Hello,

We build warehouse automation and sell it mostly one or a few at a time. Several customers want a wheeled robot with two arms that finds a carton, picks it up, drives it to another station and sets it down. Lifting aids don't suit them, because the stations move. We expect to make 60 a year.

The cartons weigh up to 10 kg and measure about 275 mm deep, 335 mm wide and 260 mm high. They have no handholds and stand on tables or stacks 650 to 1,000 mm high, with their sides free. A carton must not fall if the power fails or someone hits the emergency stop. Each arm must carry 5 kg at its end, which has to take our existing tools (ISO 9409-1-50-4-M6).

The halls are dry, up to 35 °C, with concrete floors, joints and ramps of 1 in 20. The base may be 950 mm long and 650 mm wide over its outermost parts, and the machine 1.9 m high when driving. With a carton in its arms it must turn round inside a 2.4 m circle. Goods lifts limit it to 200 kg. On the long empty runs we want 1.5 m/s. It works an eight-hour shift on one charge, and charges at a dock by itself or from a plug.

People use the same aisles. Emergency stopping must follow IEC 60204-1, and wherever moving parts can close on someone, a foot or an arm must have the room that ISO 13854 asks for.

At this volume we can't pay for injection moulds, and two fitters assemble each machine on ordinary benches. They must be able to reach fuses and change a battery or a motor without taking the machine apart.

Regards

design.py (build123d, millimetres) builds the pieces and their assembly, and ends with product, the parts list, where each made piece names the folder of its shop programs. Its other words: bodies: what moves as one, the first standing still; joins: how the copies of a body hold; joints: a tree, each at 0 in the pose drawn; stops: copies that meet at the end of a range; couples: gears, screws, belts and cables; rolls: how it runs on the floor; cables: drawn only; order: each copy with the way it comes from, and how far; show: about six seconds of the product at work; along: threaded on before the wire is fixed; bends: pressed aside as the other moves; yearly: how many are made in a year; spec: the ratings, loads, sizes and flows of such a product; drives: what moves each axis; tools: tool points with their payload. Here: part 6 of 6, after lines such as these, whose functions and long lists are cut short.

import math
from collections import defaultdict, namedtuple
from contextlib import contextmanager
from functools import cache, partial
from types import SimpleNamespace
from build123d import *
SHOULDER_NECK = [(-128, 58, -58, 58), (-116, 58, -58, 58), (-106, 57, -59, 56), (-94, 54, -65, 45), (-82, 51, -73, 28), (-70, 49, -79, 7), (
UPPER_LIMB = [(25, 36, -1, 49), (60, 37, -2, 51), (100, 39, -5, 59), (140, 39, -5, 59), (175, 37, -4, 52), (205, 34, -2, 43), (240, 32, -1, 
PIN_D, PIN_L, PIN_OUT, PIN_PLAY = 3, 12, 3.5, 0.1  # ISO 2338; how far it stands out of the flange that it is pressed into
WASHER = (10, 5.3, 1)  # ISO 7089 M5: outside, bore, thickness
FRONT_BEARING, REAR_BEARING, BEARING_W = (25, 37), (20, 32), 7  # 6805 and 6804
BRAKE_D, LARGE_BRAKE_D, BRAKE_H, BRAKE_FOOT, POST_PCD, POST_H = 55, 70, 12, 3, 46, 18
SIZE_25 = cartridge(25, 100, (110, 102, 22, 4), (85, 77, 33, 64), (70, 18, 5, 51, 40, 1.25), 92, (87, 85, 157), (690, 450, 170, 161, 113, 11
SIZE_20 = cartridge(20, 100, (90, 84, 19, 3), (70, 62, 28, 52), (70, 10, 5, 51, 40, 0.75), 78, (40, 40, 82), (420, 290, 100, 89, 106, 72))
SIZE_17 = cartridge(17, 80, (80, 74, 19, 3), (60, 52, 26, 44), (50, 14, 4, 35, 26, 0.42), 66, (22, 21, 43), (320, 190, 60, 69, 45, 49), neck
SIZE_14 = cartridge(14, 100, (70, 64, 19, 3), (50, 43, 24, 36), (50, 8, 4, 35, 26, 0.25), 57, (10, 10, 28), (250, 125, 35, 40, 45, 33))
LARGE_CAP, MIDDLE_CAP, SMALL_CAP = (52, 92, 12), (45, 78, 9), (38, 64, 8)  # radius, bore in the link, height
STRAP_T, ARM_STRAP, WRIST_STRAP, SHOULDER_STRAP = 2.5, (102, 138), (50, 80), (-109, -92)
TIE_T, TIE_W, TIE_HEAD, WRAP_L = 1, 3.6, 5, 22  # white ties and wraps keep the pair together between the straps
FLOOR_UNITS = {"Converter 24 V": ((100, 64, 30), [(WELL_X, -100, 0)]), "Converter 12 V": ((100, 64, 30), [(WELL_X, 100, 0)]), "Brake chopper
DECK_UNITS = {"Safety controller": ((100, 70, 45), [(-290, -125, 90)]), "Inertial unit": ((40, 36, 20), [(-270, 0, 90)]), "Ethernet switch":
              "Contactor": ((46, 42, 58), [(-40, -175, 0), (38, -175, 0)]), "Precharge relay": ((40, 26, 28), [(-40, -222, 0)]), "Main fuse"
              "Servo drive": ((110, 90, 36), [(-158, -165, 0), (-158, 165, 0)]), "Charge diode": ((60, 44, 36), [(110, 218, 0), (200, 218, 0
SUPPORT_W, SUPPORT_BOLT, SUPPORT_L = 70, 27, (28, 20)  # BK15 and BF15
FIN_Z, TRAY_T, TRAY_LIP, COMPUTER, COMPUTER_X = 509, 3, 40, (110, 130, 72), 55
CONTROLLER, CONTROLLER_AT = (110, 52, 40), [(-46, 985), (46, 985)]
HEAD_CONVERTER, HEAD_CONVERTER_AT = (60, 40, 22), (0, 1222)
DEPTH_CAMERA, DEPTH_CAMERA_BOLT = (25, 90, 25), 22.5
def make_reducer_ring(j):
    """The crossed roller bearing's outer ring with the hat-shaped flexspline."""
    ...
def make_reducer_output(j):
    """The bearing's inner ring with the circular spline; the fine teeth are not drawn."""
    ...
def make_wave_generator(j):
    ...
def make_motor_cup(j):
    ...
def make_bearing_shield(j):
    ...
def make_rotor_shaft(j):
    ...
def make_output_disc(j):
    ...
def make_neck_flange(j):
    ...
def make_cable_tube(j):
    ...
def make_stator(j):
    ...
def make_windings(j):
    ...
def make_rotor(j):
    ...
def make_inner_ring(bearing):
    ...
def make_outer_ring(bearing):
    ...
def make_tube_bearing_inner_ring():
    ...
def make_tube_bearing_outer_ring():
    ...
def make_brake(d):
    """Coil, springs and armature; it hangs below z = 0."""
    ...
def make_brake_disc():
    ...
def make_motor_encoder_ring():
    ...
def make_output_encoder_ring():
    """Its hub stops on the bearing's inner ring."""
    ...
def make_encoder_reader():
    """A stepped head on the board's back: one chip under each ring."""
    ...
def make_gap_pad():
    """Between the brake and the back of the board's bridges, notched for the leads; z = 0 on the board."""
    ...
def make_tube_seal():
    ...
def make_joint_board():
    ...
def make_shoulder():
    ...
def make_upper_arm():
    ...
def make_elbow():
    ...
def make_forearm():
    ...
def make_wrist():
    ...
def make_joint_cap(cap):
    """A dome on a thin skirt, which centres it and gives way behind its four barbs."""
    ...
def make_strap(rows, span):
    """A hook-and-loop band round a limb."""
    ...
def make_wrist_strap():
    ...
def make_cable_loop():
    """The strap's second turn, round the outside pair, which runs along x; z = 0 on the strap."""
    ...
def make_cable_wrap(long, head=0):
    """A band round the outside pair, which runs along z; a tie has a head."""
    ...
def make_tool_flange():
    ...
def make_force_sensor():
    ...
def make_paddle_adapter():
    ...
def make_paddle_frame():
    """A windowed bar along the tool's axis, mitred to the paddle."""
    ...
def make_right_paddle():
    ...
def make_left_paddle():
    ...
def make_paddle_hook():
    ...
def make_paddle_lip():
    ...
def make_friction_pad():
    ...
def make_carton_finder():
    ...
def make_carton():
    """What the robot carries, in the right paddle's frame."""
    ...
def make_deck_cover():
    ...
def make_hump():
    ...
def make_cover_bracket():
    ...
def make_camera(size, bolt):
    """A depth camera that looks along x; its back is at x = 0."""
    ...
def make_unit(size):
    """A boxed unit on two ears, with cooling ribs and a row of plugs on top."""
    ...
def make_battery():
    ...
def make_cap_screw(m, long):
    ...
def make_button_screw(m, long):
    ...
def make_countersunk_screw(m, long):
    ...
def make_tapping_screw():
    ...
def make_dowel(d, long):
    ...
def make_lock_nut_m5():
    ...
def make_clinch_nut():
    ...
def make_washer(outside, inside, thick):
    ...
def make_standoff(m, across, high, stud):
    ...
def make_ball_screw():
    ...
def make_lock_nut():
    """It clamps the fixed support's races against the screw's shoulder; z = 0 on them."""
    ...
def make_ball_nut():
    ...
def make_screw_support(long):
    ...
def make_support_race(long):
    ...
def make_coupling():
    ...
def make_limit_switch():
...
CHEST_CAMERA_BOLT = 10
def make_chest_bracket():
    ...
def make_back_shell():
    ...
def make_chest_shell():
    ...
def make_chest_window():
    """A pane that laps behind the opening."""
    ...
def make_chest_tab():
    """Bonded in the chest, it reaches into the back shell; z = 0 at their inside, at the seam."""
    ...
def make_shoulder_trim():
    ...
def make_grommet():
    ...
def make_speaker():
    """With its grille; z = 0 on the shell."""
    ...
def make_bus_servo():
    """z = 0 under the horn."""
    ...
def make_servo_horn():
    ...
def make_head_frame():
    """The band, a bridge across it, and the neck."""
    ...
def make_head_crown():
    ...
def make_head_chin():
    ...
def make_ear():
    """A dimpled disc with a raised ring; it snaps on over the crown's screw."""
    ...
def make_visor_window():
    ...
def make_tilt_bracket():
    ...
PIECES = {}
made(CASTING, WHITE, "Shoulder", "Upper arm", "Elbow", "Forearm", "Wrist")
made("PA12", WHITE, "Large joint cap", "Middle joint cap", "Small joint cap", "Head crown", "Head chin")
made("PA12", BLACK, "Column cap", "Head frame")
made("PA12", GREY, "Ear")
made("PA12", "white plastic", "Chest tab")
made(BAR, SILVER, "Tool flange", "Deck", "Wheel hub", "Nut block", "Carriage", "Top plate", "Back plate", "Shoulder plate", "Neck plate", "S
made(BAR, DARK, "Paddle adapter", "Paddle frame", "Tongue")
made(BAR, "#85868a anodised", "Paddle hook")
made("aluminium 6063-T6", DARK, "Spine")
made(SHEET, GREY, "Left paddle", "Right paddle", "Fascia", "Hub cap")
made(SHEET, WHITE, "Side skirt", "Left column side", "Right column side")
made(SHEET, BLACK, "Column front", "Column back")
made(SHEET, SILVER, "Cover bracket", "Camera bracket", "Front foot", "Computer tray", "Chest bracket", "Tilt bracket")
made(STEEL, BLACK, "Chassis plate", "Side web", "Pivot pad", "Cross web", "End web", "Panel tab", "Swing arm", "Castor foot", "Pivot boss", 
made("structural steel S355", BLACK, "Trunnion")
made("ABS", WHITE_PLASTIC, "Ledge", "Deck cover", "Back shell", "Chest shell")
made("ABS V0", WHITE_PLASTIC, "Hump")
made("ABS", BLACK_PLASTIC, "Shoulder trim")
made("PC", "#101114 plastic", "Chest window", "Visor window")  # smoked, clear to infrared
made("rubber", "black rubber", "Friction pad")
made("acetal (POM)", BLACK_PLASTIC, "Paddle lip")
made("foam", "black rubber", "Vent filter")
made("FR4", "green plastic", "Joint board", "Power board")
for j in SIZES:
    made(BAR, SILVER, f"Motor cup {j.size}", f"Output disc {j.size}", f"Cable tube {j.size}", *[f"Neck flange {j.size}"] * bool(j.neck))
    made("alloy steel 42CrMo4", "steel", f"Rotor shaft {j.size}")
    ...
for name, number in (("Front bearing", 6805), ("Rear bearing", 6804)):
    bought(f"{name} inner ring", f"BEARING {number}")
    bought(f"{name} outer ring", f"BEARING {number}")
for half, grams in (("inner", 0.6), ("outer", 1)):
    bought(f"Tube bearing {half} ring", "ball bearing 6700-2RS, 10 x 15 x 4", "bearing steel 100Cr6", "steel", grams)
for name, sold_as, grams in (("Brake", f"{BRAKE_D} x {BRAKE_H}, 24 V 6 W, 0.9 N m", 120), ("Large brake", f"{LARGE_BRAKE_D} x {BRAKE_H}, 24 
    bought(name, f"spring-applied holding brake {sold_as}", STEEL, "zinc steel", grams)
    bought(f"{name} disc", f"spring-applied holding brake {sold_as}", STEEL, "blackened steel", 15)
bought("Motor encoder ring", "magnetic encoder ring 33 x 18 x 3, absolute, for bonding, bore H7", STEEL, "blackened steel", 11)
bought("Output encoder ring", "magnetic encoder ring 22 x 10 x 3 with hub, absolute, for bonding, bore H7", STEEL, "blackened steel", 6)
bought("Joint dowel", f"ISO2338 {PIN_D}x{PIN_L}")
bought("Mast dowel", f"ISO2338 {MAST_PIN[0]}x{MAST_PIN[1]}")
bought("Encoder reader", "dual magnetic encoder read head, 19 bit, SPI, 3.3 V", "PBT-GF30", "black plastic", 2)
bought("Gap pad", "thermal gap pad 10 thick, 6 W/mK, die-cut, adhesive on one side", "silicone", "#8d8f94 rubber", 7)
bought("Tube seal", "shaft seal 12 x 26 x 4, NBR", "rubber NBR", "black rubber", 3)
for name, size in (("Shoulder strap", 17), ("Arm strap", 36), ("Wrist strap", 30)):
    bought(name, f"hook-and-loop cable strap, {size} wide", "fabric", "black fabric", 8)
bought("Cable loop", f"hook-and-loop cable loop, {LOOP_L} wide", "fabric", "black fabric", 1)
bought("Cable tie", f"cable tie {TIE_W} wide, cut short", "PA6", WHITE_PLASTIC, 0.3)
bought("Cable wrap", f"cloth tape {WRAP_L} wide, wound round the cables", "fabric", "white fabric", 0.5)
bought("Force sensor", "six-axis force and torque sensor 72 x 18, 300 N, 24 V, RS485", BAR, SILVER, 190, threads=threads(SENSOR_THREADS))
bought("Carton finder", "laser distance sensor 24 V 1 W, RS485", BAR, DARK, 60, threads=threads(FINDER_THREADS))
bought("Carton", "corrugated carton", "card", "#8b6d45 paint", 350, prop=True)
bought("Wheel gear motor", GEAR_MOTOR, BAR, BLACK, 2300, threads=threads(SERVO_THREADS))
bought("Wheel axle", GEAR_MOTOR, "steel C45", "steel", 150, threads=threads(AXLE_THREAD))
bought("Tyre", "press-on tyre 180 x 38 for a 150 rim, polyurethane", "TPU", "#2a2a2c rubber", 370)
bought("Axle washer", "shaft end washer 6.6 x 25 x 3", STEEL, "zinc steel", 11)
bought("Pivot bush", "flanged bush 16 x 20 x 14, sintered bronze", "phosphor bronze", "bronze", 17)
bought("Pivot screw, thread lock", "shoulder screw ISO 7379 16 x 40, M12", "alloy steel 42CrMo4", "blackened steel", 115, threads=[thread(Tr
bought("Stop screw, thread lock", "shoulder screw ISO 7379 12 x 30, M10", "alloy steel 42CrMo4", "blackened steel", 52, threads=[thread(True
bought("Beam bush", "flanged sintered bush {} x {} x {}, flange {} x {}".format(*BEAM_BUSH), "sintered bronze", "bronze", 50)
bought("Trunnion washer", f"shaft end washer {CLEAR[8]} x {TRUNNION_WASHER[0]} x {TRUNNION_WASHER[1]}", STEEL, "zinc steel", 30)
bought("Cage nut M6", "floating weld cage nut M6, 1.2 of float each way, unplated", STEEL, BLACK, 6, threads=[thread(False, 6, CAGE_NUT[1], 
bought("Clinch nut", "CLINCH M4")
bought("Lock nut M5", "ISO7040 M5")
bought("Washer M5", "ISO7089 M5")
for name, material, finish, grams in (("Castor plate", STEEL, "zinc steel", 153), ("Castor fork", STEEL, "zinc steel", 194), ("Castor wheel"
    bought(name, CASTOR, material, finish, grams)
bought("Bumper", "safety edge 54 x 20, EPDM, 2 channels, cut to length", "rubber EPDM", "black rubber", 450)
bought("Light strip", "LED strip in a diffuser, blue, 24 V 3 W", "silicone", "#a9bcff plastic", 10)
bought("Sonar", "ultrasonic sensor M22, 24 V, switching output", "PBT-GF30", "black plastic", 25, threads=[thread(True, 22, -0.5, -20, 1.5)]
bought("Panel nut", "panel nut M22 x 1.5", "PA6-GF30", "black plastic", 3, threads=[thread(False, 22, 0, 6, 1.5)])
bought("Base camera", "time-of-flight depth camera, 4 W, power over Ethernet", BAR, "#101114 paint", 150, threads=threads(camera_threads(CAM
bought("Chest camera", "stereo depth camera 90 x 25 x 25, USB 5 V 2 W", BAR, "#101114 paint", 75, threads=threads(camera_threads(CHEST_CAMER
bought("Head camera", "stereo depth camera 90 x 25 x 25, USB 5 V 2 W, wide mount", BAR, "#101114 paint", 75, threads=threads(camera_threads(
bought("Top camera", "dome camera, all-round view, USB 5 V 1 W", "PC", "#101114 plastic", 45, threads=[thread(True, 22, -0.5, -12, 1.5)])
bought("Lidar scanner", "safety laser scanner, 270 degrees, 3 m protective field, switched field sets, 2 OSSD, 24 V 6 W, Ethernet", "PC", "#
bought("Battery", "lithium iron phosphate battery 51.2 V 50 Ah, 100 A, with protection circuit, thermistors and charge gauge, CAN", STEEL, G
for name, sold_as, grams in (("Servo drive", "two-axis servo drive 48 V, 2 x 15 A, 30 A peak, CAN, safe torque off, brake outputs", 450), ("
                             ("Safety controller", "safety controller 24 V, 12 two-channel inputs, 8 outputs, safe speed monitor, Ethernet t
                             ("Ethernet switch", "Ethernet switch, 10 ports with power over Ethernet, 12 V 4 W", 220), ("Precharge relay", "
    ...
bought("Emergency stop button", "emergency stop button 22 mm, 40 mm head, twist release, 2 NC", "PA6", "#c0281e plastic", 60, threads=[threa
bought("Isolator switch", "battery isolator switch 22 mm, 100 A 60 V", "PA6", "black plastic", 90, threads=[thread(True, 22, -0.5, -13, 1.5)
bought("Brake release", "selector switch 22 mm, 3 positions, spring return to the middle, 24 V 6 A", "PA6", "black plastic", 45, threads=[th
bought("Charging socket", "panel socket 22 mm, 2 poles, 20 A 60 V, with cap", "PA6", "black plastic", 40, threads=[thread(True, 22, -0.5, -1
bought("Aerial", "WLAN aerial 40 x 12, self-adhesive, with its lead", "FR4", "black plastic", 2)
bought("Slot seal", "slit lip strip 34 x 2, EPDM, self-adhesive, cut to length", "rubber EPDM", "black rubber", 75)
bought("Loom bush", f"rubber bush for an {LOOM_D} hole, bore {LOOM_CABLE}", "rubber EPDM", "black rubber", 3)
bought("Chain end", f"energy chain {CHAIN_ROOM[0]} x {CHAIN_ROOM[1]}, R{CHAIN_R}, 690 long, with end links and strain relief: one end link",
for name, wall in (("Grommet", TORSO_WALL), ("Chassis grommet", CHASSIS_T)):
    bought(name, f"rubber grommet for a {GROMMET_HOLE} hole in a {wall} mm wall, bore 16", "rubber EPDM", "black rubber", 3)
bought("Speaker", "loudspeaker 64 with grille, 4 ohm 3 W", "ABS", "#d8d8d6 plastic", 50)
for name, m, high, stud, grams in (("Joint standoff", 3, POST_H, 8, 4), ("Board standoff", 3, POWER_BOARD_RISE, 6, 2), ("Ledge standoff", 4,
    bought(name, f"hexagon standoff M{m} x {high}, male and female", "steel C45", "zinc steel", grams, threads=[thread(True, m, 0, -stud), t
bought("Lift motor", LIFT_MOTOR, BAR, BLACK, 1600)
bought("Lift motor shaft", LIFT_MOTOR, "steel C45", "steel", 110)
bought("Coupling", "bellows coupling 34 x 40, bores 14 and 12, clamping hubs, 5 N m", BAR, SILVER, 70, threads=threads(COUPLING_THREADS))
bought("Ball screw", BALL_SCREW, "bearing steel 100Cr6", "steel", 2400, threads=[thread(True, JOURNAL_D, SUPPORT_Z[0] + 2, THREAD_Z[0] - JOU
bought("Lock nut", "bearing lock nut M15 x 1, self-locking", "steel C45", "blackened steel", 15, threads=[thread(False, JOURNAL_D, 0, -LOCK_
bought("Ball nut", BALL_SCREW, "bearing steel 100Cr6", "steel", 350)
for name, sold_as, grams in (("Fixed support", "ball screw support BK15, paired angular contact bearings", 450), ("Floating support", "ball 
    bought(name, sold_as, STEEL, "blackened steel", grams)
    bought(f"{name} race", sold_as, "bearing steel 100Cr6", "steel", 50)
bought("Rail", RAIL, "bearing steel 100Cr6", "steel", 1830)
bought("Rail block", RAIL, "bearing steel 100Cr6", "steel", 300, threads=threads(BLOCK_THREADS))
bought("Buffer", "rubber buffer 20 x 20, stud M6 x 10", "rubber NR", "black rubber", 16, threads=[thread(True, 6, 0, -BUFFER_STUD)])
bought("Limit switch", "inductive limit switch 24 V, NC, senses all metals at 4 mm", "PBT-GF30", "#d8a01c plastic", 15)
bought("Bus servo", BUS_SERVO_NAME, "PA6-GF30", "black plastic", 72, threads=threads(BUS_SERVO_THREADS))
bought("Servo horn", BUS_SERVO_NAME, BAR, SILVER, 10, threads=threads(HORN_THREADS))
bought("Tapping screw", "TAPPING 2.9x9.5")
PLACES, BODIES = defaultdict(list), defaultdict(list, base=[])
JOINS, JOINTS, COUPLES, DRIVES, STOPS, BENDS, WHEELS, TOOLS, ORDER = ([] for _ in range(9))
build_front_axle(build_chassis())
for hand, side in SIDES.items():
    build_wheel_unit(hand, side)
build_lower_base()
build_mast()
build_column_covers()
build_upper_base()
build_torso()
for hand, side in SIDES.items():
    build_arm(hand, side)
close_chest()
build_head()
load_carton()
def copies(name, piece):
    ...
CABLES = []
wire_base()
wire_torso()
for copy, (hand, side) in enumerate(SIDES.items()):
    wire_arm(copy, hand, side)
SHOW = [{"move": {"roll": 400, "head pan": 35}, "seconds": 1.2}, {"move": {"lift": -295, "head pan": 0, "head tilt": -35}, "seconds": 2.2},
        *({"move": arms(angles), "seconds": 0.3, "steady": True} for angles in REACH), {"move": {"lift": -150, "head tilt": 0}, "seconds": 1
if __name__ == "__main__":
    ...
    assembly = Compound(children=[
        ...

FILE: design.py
        *copies("Limit switch", make_limit_switch()),  # Limit switch
        *copies("Ball screw", make_ball_screw()),  # Ball screw
        *copies("Ball nut", make_ball_nut()),  # Ball nut
        *copies("Nut block", make_nut_block()),  # Nut block
        *copies("Fixed support", make_screw_support(SUPPORT_L[0])),  # Fixed support
        *copies("Fixed support race", make_support_race(SUPPORT_L[0])),  # Fixed support race
        *copies("Floating support", make_screw_support(SUPPORT_L[1])),  # Floating support
        *copies("Floating support race", make_support_race(SUPPORT_L[1])),  # Floating support race
        *copies("Lock nut", make_lock_nut()),  # Lock nut
        *copies("Coupling", make_coupling()),  # Coupling
        *copies("Carriage", make_carriage()),  # Carriage
        *copies("Washer M5", make_washer(*WASHER)),  # Washer M5
        *copies("Top plate", make_top_plate()),  # Top plate
        *copies("Computer tray", make_computer_tray()),  # Computer tray
        *copies("Clinch nut", make_clinch_nut()),  # Clinch nut
        *copies("Computer", make_unit(COMPUTER)),  # Computer
        *copies("Column cap", make_column_cap()),  # Column cap
        *copies("Top camera", make_top_camera()),  # Top camera
        *copies("Aerial", make_aerial()),  # Aerial
        *copies("Column front", make_column_front()),  # Column front
        *copies("Slot seal", make_slot_seal()),  # Slot seal
        *copies("Tapping screw", make_tapping_screw()),  # Tapping screw
        *copies("Front foot", make_front_foot()),  # Front foot
        *copies("Column back", make_column_back()),  # Column back
        *copies("Emergency stop button", make_stop_button()),  # Emergency stop button
        *copies("Isolator switch", make_rotary_switch(40)),  # Isolator switch
        *copies("Brake release", make_rotary_switch(30)),  # Brake release
        *copies("Charging socket", make_charging_socket()),  # Charging socket
        *copies("Left column side", make_left_column_side()),  # Left column side
        *copies("Right column side", make_right_column_side()),  # Right column side
        *copies("Vent filter", make_vent_filter()),  # Vent filter
        *copies("Safety controller", make_unit(DECK_UNITS["Safety controller"][0])),  # Safety controller
        *copies("Inertial unit", make_unit(DECK_UNITS["Inertial unit"][0])),  # Inertial unit
        *copies("Ethernet switch", make_unit(DECK_UNITS["Ethernet switch"][0])),  # Ethernet switch
        *copies("Contactor", make_unit(DECK_UNITS["Contactor"][0])),  # Contactor
        *copies("Precharge relay", make_unit(DECK_UNITS["Precharge relay"][0])),  # Precharge relay
        *copies("Precharge fuse", make_unit(DECK_UNITS["Precharge fuse"][0])),  # Precharge fuse
        *copies("Main fuse", make_unit(DECK_UNITS["Main fuse"][0])),  # Main fuse
        *copies("Servo drive", make_unit(DECK_UNITS["Servo drive"][0])),  # Servo drive
        *copies("Charge diode", make_unit(DECK_UNITS["Charge diode"][0])),  # Charge diode
        *copies("Brake chopper", make_unit(FLOOR_UNITS["Brake chopper"][0])),  # Brake chopper
        *copies("Cover bracket", make_cover_bracket()),  # Cover bracket
        *copies("Battery", make_battery()),  # Battery
        *copies("Deck cover", make_deck_cover()),  # Deck cover
        *copies("Hump", make_hump()),  # Hump
        *copies("Back plate", make_back_plate()),  # Back plate
        *copies("Shoulder plate", make_shoulder_plate()),  # Shoulder plate
        *copies("Arm controller", make_unit(CONTROLLER)),  # Arm controller
        *copies("Head converter", make_unit(HEAD_CONVERTER)),  # Head converter
        *copies("Neck plate", make_neck_plate()),  # Neck plate
        *copies("Bus servo", make_bus_servo()),  # Bus servo
        *copies("Servo horn", make_servo_horn()),  # Servo horn
        *copies("Back shell", make_back_shell()),  # Back shell
        *copies("Shoulder trim", make_shoulder_trim()),  # Shoulder trim
        *copies("Grommet", make_grommet()),  # Grommet
        *copies("Speaker", make_speaker()),  # Speaker
        *copies("Tongue", make_tongue()),  # Tongue
        *copies("Chest bracket", make_chest_bracket()),  # Chest bracket
        *copies("Chest camera", make_camera(DEPTH_CAMERA, CHEST_CAMERA_BOLT)),  # Chest camera
        *copies("Motor cup 25", make_motor_cup(SIZE_25)),  # Motor cup 25
        *copies("Rear bearing outer ring", make_outer_ring(REAR_BEARING)),  # Rear bearing outer ring
        *copies("Rear bearing inner ring", make_inner_ring(REAR_BEARING)),  # Rear bearing inner ring
        *copies("Stator 25", make_stator(SIZE_25)),  # Stator 25
        *copies("Windings 25", make_windings(SIZE_25)),  # Windings 25
        *copies("Rotor shaft 25", make_rotor_shaft(SIZE_25)),  # Rotor shaft 25
        *copies("Rotor 25", make_rotor(SIZE_25)),  # Rotor 25
        *copies("Bearing shield 70", make_bearing_shield(SIZE_25)),  # Bearing shield 70
        *copies("Front bearing outer ring", make_outer_ring(FRONT_BEARING)),  # Front bearing outer ring
        *copies("Front bearing inner ring", make_inner_ring(FRONT_BEARING)),  # Front bearing inner ring
        *copies("Wave generator 25", make_wave_generator(SIZE_25)),  # Wave generator 25
        *copies("Tube seal", make_tube_seal()),  # Tube seal
        *copies("Gap pad", make_gap_pad()),  # Gap pad
        *copies("Flexspline ring 25", make_reducer_ring(SIZE_25)),  # Flexspline ring 25
        *copies("Circular spline 25", make_reducer_output(SIZE_25)),  # Circular spline 25
        *copies("Neck flange 25", make_neck_flange(SIZE_25)),  # Neck flange 25
        *copies("Cable tube 25", make_cable_tube(SIZE_25)),  # Cable tube 25
        *copies("Joint dowel", make_dowel(PIN_D, PIN_L)),  # Joint dowel
        *copies("Tube bearing outer ring", make_tube_bearing_outer_ring()),  # Tube bearing outer ring
        *copies("Tube bearing inner ring", make_tube_bearing_inner_ring()),  # Tube bearing inner ring
        *copies("Large brake", make_brake(LARGE_BRAKE_D)),  # Large brake
        *copies("Large brake disc", make_brake_disc()),  # Large brake disc
        *copies("Brake", make_brake(BRAKE_D)),  # Brake
        *copies("Brake disc", make_brake_disc()),  # Brake disc
        *copies("Joint standoff", make_standoff(3, 5.5, POST_H, 8)),  # Joint standoff
        *copies("Motor encoder ring", make_motor_encoder_ring()),  # Motor encoder ring
        *copies("Output encoder ring", make_output_encoder_ring()),  # Output encoder ring
        *copies("Joint board", make_joint_board()),  # Joint board
        *copies("Encoder reader", make_encoder_reader()),  # Encoder reader
        *copies("Shoulder", make_shoulder()),  # Shoulder
        *copies("Output disc 25", make_output_disc(SIZE_25)),  # Output disc 25
        *copies("Large joint cap", make_joint_cap(LARGE_CAP)),  # Large joint cap
        *copies("Upper arm", make_upper_arm()),  # Upper arm
        *copies("Elbow", make_elbow()),  # Elbow
        *copies("Motor cup 20", make_motor_cup(SIZE_20)),  # Motor cup 20
        *copies("Stator 20", make_stator(SIZE_20)),  # Stator 20
        *copies("Windings 20", make_windings(SIZE_20)),  # Windings 20
        *copies("Rotor shaft 20", make_rotor_shaft(SIZE_20)),  # Rotor shaft 20
        *copies("Rotor 20", make_rotor(SIZE_20)),  # Rotor 20
        *copies("Wave generator 20", make_wave_generator(SIZE_20)),  # Wave generator 20
        *copies("Flexspline ring 20", make_reducer_ring(SIZE_20)),  # Flexspline ring 20
        *copies("Circular spline 20", make_reducer_output(SIZE_20)),  # Circular spline 20
        *copies("Output disc 20", make_output_disc(SIZE_20)),  # Output disc 20
        *copies("Cable tube 20", make_cable_tube(SIZE_20)),  # Cable tube 20
        *copies("Motor cup 17", make_motor_cup(SIZE_17)),  # Motor cup 17
        *copies("Stator 17", make_stator(SIZE_17)),  # Stator 17
        *copies("Windings 17", make_windings(SIZE_17)),  # Windings 17
        *copies("Rotor shaft 17", make_rotor_shaft(SIZE_17)),  # Rotor shaft 17
        *copies("Rotor 17", make_rotor(SIZE_17)),  # Rotor 17
        *copies("Bearing shield 50", make_bearing_shield(SIZE_17)),  # Bearing shield 50
        *copies("Wave generator 17", make_wave_generator(SIZE_17)),  # Wave generator 17
        *copies("Flexspline ring 17", make_reducer_ring(SIZE_17)),  # Flexspline ring 17
        *copies("Circular spline 17", make_reducer_output(SIZE_17)),  # Circular spline 17
        *copies("Neck flange 17", make_neck_flange(SIZE_17)),  # Neck flange 17
        *copies("Cable tube 17", make_cable_tube(SIZE_17)),  # Cable tube 17
        *copies("Middle joint cap", make_joint_cap(MIDDLE_CAP)),  # Middle joint cap
        *copies("Forearm", make_forearm()),  # Forearm
        *copies("Wrist", make_wrist()),  # Wrist
        *copies("Output disc 17", make_output_disc(SIZE_17)),  # Output disc 17
        *copies("Motor cup 14", make_motor_cup(SIZE_14)),  # Motor cup 14
        *copies("Stator 14", make_stator(SIZE_14)),  # Stator 14
        *copies("Windings 14", make_windings(SIZE_14)),  # Windings 14
        *copies("Rotor shaft 14", make_rotor_shaft(SIZE_14)),  # Rotor shaft 14
        *copies("Rotor 14", make_rotor(SIZE_14)),  # Rotor 14
        *copies("Wave generator 14", make_wave_generator(SIZE_14)),  # Wave generator 14
        *copies("Flexspline ring 14", make_reducer_ring(SIZE_14)),  # Flexspline ring 14
        *copies("Circular spline 14", make_reducer_output(SIZE_14)),  # Circular spline 14
        *copies("Output disc 14", make_output_disc(SIZE_14)),  # Output disc 14
        *copies("Cable tube 14", make_cable_tube(SIZE_14)),  # Cable tube 14
        *copies("Small joint cap", make_joint_cap(SMALL_CAP)),  # Small joint cap
        *copies("Shoulder strap", make_strap(SHOULDER_NECK, SHOULDER_STRAP)),  # Shoulder strap
        *copies("Arm strap", make_strap(UPPER_LIMB, ARM_STRAP)),  # Arm strap
        *copies("Wrist strap", make_wrist_strap()),  # Wrist strap
        *copies("Cable loop", make_cable_loop()),  # Cable loop
        *copies("Cable tie", make_cable_wrap(TIE_W, TIE_HEAD)),  # Cable tie
        *copies("Cable wrap", make_cable_wrap(WRAP_L)),  # Cable wrap
        *copies("Tool flange", make_tool_flange()),  # Tool flange
        *copies("Force sensor", make_force_sensor()),  # Force sensor
        *copies("Paddle frame", make_paddle_frame()),  # Paddle frame
        *copies("Paddle adapter", make_paddle_adapter()),  # Paddle adapter
        *copies("Left paddle", make_left_paddle()),  # Left paddle
        *copies("Carton finder", make_carton_finder()),  # Carton finder
        *copies("Friction pad", make_friction_pad()),  # Friction pad
        *copies("Paddle hook", make_paddle_hook()),  # Paddle hook
        *copies("Lock nut M5", make_lock_nut_m5()),  # Lock nut M5
        *copies("Paddle lip", make_paddle_lip()),  # Paddle lip
        *copies("Right paddle", make_right_paddle()),  # Right paddle
        *copies("Chest shell", make_chest_shell()),  # Chest shell
        *copies("Chest window", make_chest_window()),  # Chest window
        *copies("Chest tab", make_chest_tab()),  # Chest tab
        *copies("Head frame", make_head_frame()),  # Head frame
        *copies("Tilt bracket", make_tilt_bracket()),  # Tilt bracket
        *copies("Head camera", make_camera(DEPTH_CAMERA, DEPTH_CAMERA_BOLT)),  # Head camera
        *copies("Head chin", make_head_chin()),  # Head chin
        *copies("Head crown", make_head_crown()),  # Head crown
        *copies("Ear", make_ear()),  # Ear
        *copies("Visor window", make_visor_window()),  # Visor window
        *copies("Carton", make_carton()),  # Carton
        *copies("Button screw M3x8, locking patch", make_button_screw(3, 8)),  # Button screw M3x8, locking patch
        *copies("Button screw M4x8, locking patch", make_button_screw(4, 8)),  # Button screw M4x8, locking patch
        *copies("Button screw M4x10, locking patch", make_button_screw(4, 10)),  # Button screw M4x10, locking patch
        *copies("Button screw M4x16, locking patch", make_button_screw(4, 16)),  # Button screw M4x16, locking patch
        *copies("Cap screw M3x6, thread lock", make_cap_screw(3, 6)),  # Cap screw M3x6, thread lock
        *copies("Cap screw M3x8, thread lock", make_cap_screw(3, 8)),  # Cap screw M3x8, thread lock
        *copies("Cap screw M3x10, thread lock", make_cap_screw(3, 10)),  # Cap screw M3x10, thread lock
        *copies("Cap screw M3x12, thread lock", make_cap_screw(3, 12)),  # Cap screw M3x12, thread lock
        *copies("Cap screw M3x16, thread lock", make_cap_screw(3, 16)),  # Cap screw M3x16, thread lock
        *copies("Cap screw M3x20, thread lock", make_cap_screw(3, 20)),  # Cap screw M3x20, thread lock
        *copies("Cap screw M3x30, thread lock", make_cap_screw(3, 30)),  # Cap screw M3x30, thread lock
        *copies("Cap screw M4x8, thread lock", make_cap_screw(4, 8)),  # Cap screw M4x8, thread lock
        *copies("Cap screw M4x10, thread lock", make_cap_screw(4, 10)),  # Cap screw M4x10, thread lock
        *copies("Cap screw M4x12, thread lock", make_cap_screw(4, 12)),  # Cap screw M4x12, thread lock
        *copies("Cap screw M4x20, thread lock", make_cap_screw(4, 20)),  # Cap screw M4x20, thread lock
        *copies("Cap screw M4x35, thread lock", make_cap_screw(4, 35)),  # Cap screw M4x35, thread lock
        *copies("Cap screw M5x12, thread lock", make_cap_screw(5, 12)),  # Cap screw M5x12, thread lock
        *copies("Cap screw M5x16, thread lock", make_cap_screw(5, 16)),  # Cap screw M5x16, thread lock
        *copies("Cap screw M5x20, thread lock", make_cap_screw(5, 20)),  # Cap screw M5x20, thread lock
        *copies("Cap screw M6x12, thread lock", make_cap_screw(6, 12)),  # Cap screw M6x12, thread lock
        *copies("Cap screw M6x16, thread lock", make_cap_screw(6, 16)),  # Cap screw M6x16, thread lock
        *copies("Cap screw M6x20, thread lock", make_cap_screw(6, 20)),  # Cap screw M6x20, thread lock
        *copies("Cap screw M6x25, thread lock", make_cap_screw(6, 25)),  # Cap screw M6x25, thread lock
        *copies("Cap screw M6x40, thread lock", make_cap_screw(6, 40)),  # Cap screw M6x40, thread lock
        *copies("Cap screw M6x55, thread lock", make_cap_screw(6, 55)),  # Cap screw M6x55, thread lock
        *copies("Cap screw M8x16, thread lock", make_cap_screw(8, 16)),  # Cap screw M8x16, thread lock
        *copies("Cap screw M8x50, thread lock", make_cap_screw(8, 50)),  # Cap screw M8x50, thread lock
        *copies("Cap screw M10x25, thread lock", make_cap_screw(10, 25)),  # Cap screw M10x25, thread lock
        *copies("Cap screw M10x30, thread lock", make_cap_screw(10, 30)),  # Cap screw M10x30, thread lock
        *copies("Countersunk screw M4x12, locking patch", make_countersunk_screw(4, 12)),  # Countersunk screw M4x12, locking patch
        *copies("Countersunk screw M4x16, locking patch", make_countersunk_screw(4, 16)),  # Countersunk screw M4x16, locking patch
        *copies("Countersunk screw M5x12, locking patch", make_countersunk_screw(5, 12)),  # Countersunk screw M5x12, locking patch
        *copies("Countersunk screw M5x20, locking patch", make_countersunk_screw(5, 20)),  # Countersunk screw M5x20, locking patch
        *copies("Countersunk screw M6x16, locking patch", make_countersunk_screw(6, 16)),  # Countersunk screw M6x16, locking patch
        *copies("Countersunk screw M6x20, locking patch", make_countersunk_screw(6, 20)),  # Countersunk screw M6x20, locking patch
    ])

product = {
    "name": "Dual-arm wheeled box handling robot",
    "yearly": 60,

    "pieces": {name: piece for name, piece in PIECES.items() if name in PLACES},
    "bodies": dict(BODIES),
    "joins": JOINS,
    "joints": JOINTS,
    "stops": STOPS,
    "couples": COUPLES,
    "bends": BENDS,
    "drives": DRIVES,
    "tools": TOOLS,
    # The safety controller allows 1.5 m/s only with the arms drawn in and the lift low, and 0.3 m/s with the arms out or the lift high; it switches the scanners' fields with the speed, up to 1.6 m ahead.
    "rolls": {"along": [-1, 0, 0], "wheels": WHEELS},
    # Rails
    #   Battery, 51.2 V 100 A: main fuse 60 A, isolator, screw terminals of the power board (10 mm2).
    #   Charging, 20 A: dock and socket each pass a fused ideal diode (0.8 W) to the battery's side of the isolator, so neither is ever live from the other or from the battery.
    #   Drives, 51.2 V: through two contactors in series; 25 A to the two servo drives, 15 A to each arm controller (1.5 mm2), 15 A to the brake chopper.
    #     The precharge bridges only the second contactor: fuse 1 A, relay with feedback contact, and a PTC resistor, which bears a shorted rail.
    #     No logic hangs on this rail, and the arm controllers switch their arms and the head on afterwards, so the precharge fills only capacitors, in 0.5 s.
    #   Head, 12 V 8 A: its converter in the torso, on the right arm controller's switched output, so that it dies with the drives.
    #   24 V 10 A, from its converter, never switched: light strips, 5 A up the energy chain to both arm controllers, and through the safety controller the coils, scanners, sonars,
    #     limit switches, and the servo drives' logic and brakes.
    #   12 V 15 A, from its converter: the computer with its fan, and the Ethernet switch, which feeds base cameras and inertial unit over their data cables.
    #   In the torso the arm controllers give 24 V to the paddles and 5 V to the cameras.
    # Motors, brakes and encoders
    #   Wheels, 5 A, 15 A peak: the servo drive on their side; lift, 10 A, 30 A peak: the right one's second channel. One hybrid cable each carries phases, brake and encoder.
    #   Arm joints: a joint board each, for 9 A and 16 A peak in the phases (J1 and J2 take 7.8 and 14.2), with three half bridges, the winding's thermistor and the read head of both encoder rings.
    #     The brake's coil hangs between two switches: one pulses it down to 24 V, and with both open it empties into the rail, so the brake sets in 25 ms.
    #     A trunk of 51.2 V and CAN runs from the arm controller, which limits it to 15 A and 30 A for two seconds, through the hollow shafts to J6, whose board ends the bus.
    #   Head pan and tilt: bus servos with drivers and encoders of their own, on the head's converter and the right arm controller's bus.
    # Sensors and stops
    #   Force sensor and carton finder: the pair outside each arm, RS485 and 24 V from its controller. Chest and head cameras, speakers: the arm controllers.
    #   Computer, safety controller, the scanners' points and the arm controllers: the Ethernet switch. Top camera and aerials: the computer. The lift's limit switches: its servo drive.
    #   Stop button, both scanners and both bumpers, two channels each, and the sonars: the safety controller. It stops in category 1 (IEC 60204-1): the drives come to rest and set their brakes,
    #     and then, after 1.5 s at the latest, it drops both contactors and the drives' safe torque off. All brakes close without power, and the paddles' lips carry the carton, but in a sudden stop only friction keeps it from sliding off forward.
    #   The battery's gauge: CAN to the safety controller, which passes charge, cell temperatures and a coming cut-off to the computer.
    #   Brake release, held by hand with the contactors open: one way the servo drives open the wheels' brakes; the other way the arm controllers put 24 V on their trunks,
    #     and the joint boards open their brakes with the windings shorted, so that the arms give way slowly.
    "cables": CABLES,
    "order": ORDER,
    "show": SHOW,
    "spec": {"grams": 150000, "volts": 51.2, "watts": 300, "run_hours": 8, "mates": [[tool["on"], "PCD 50"] for tool in TOOLS]},
}
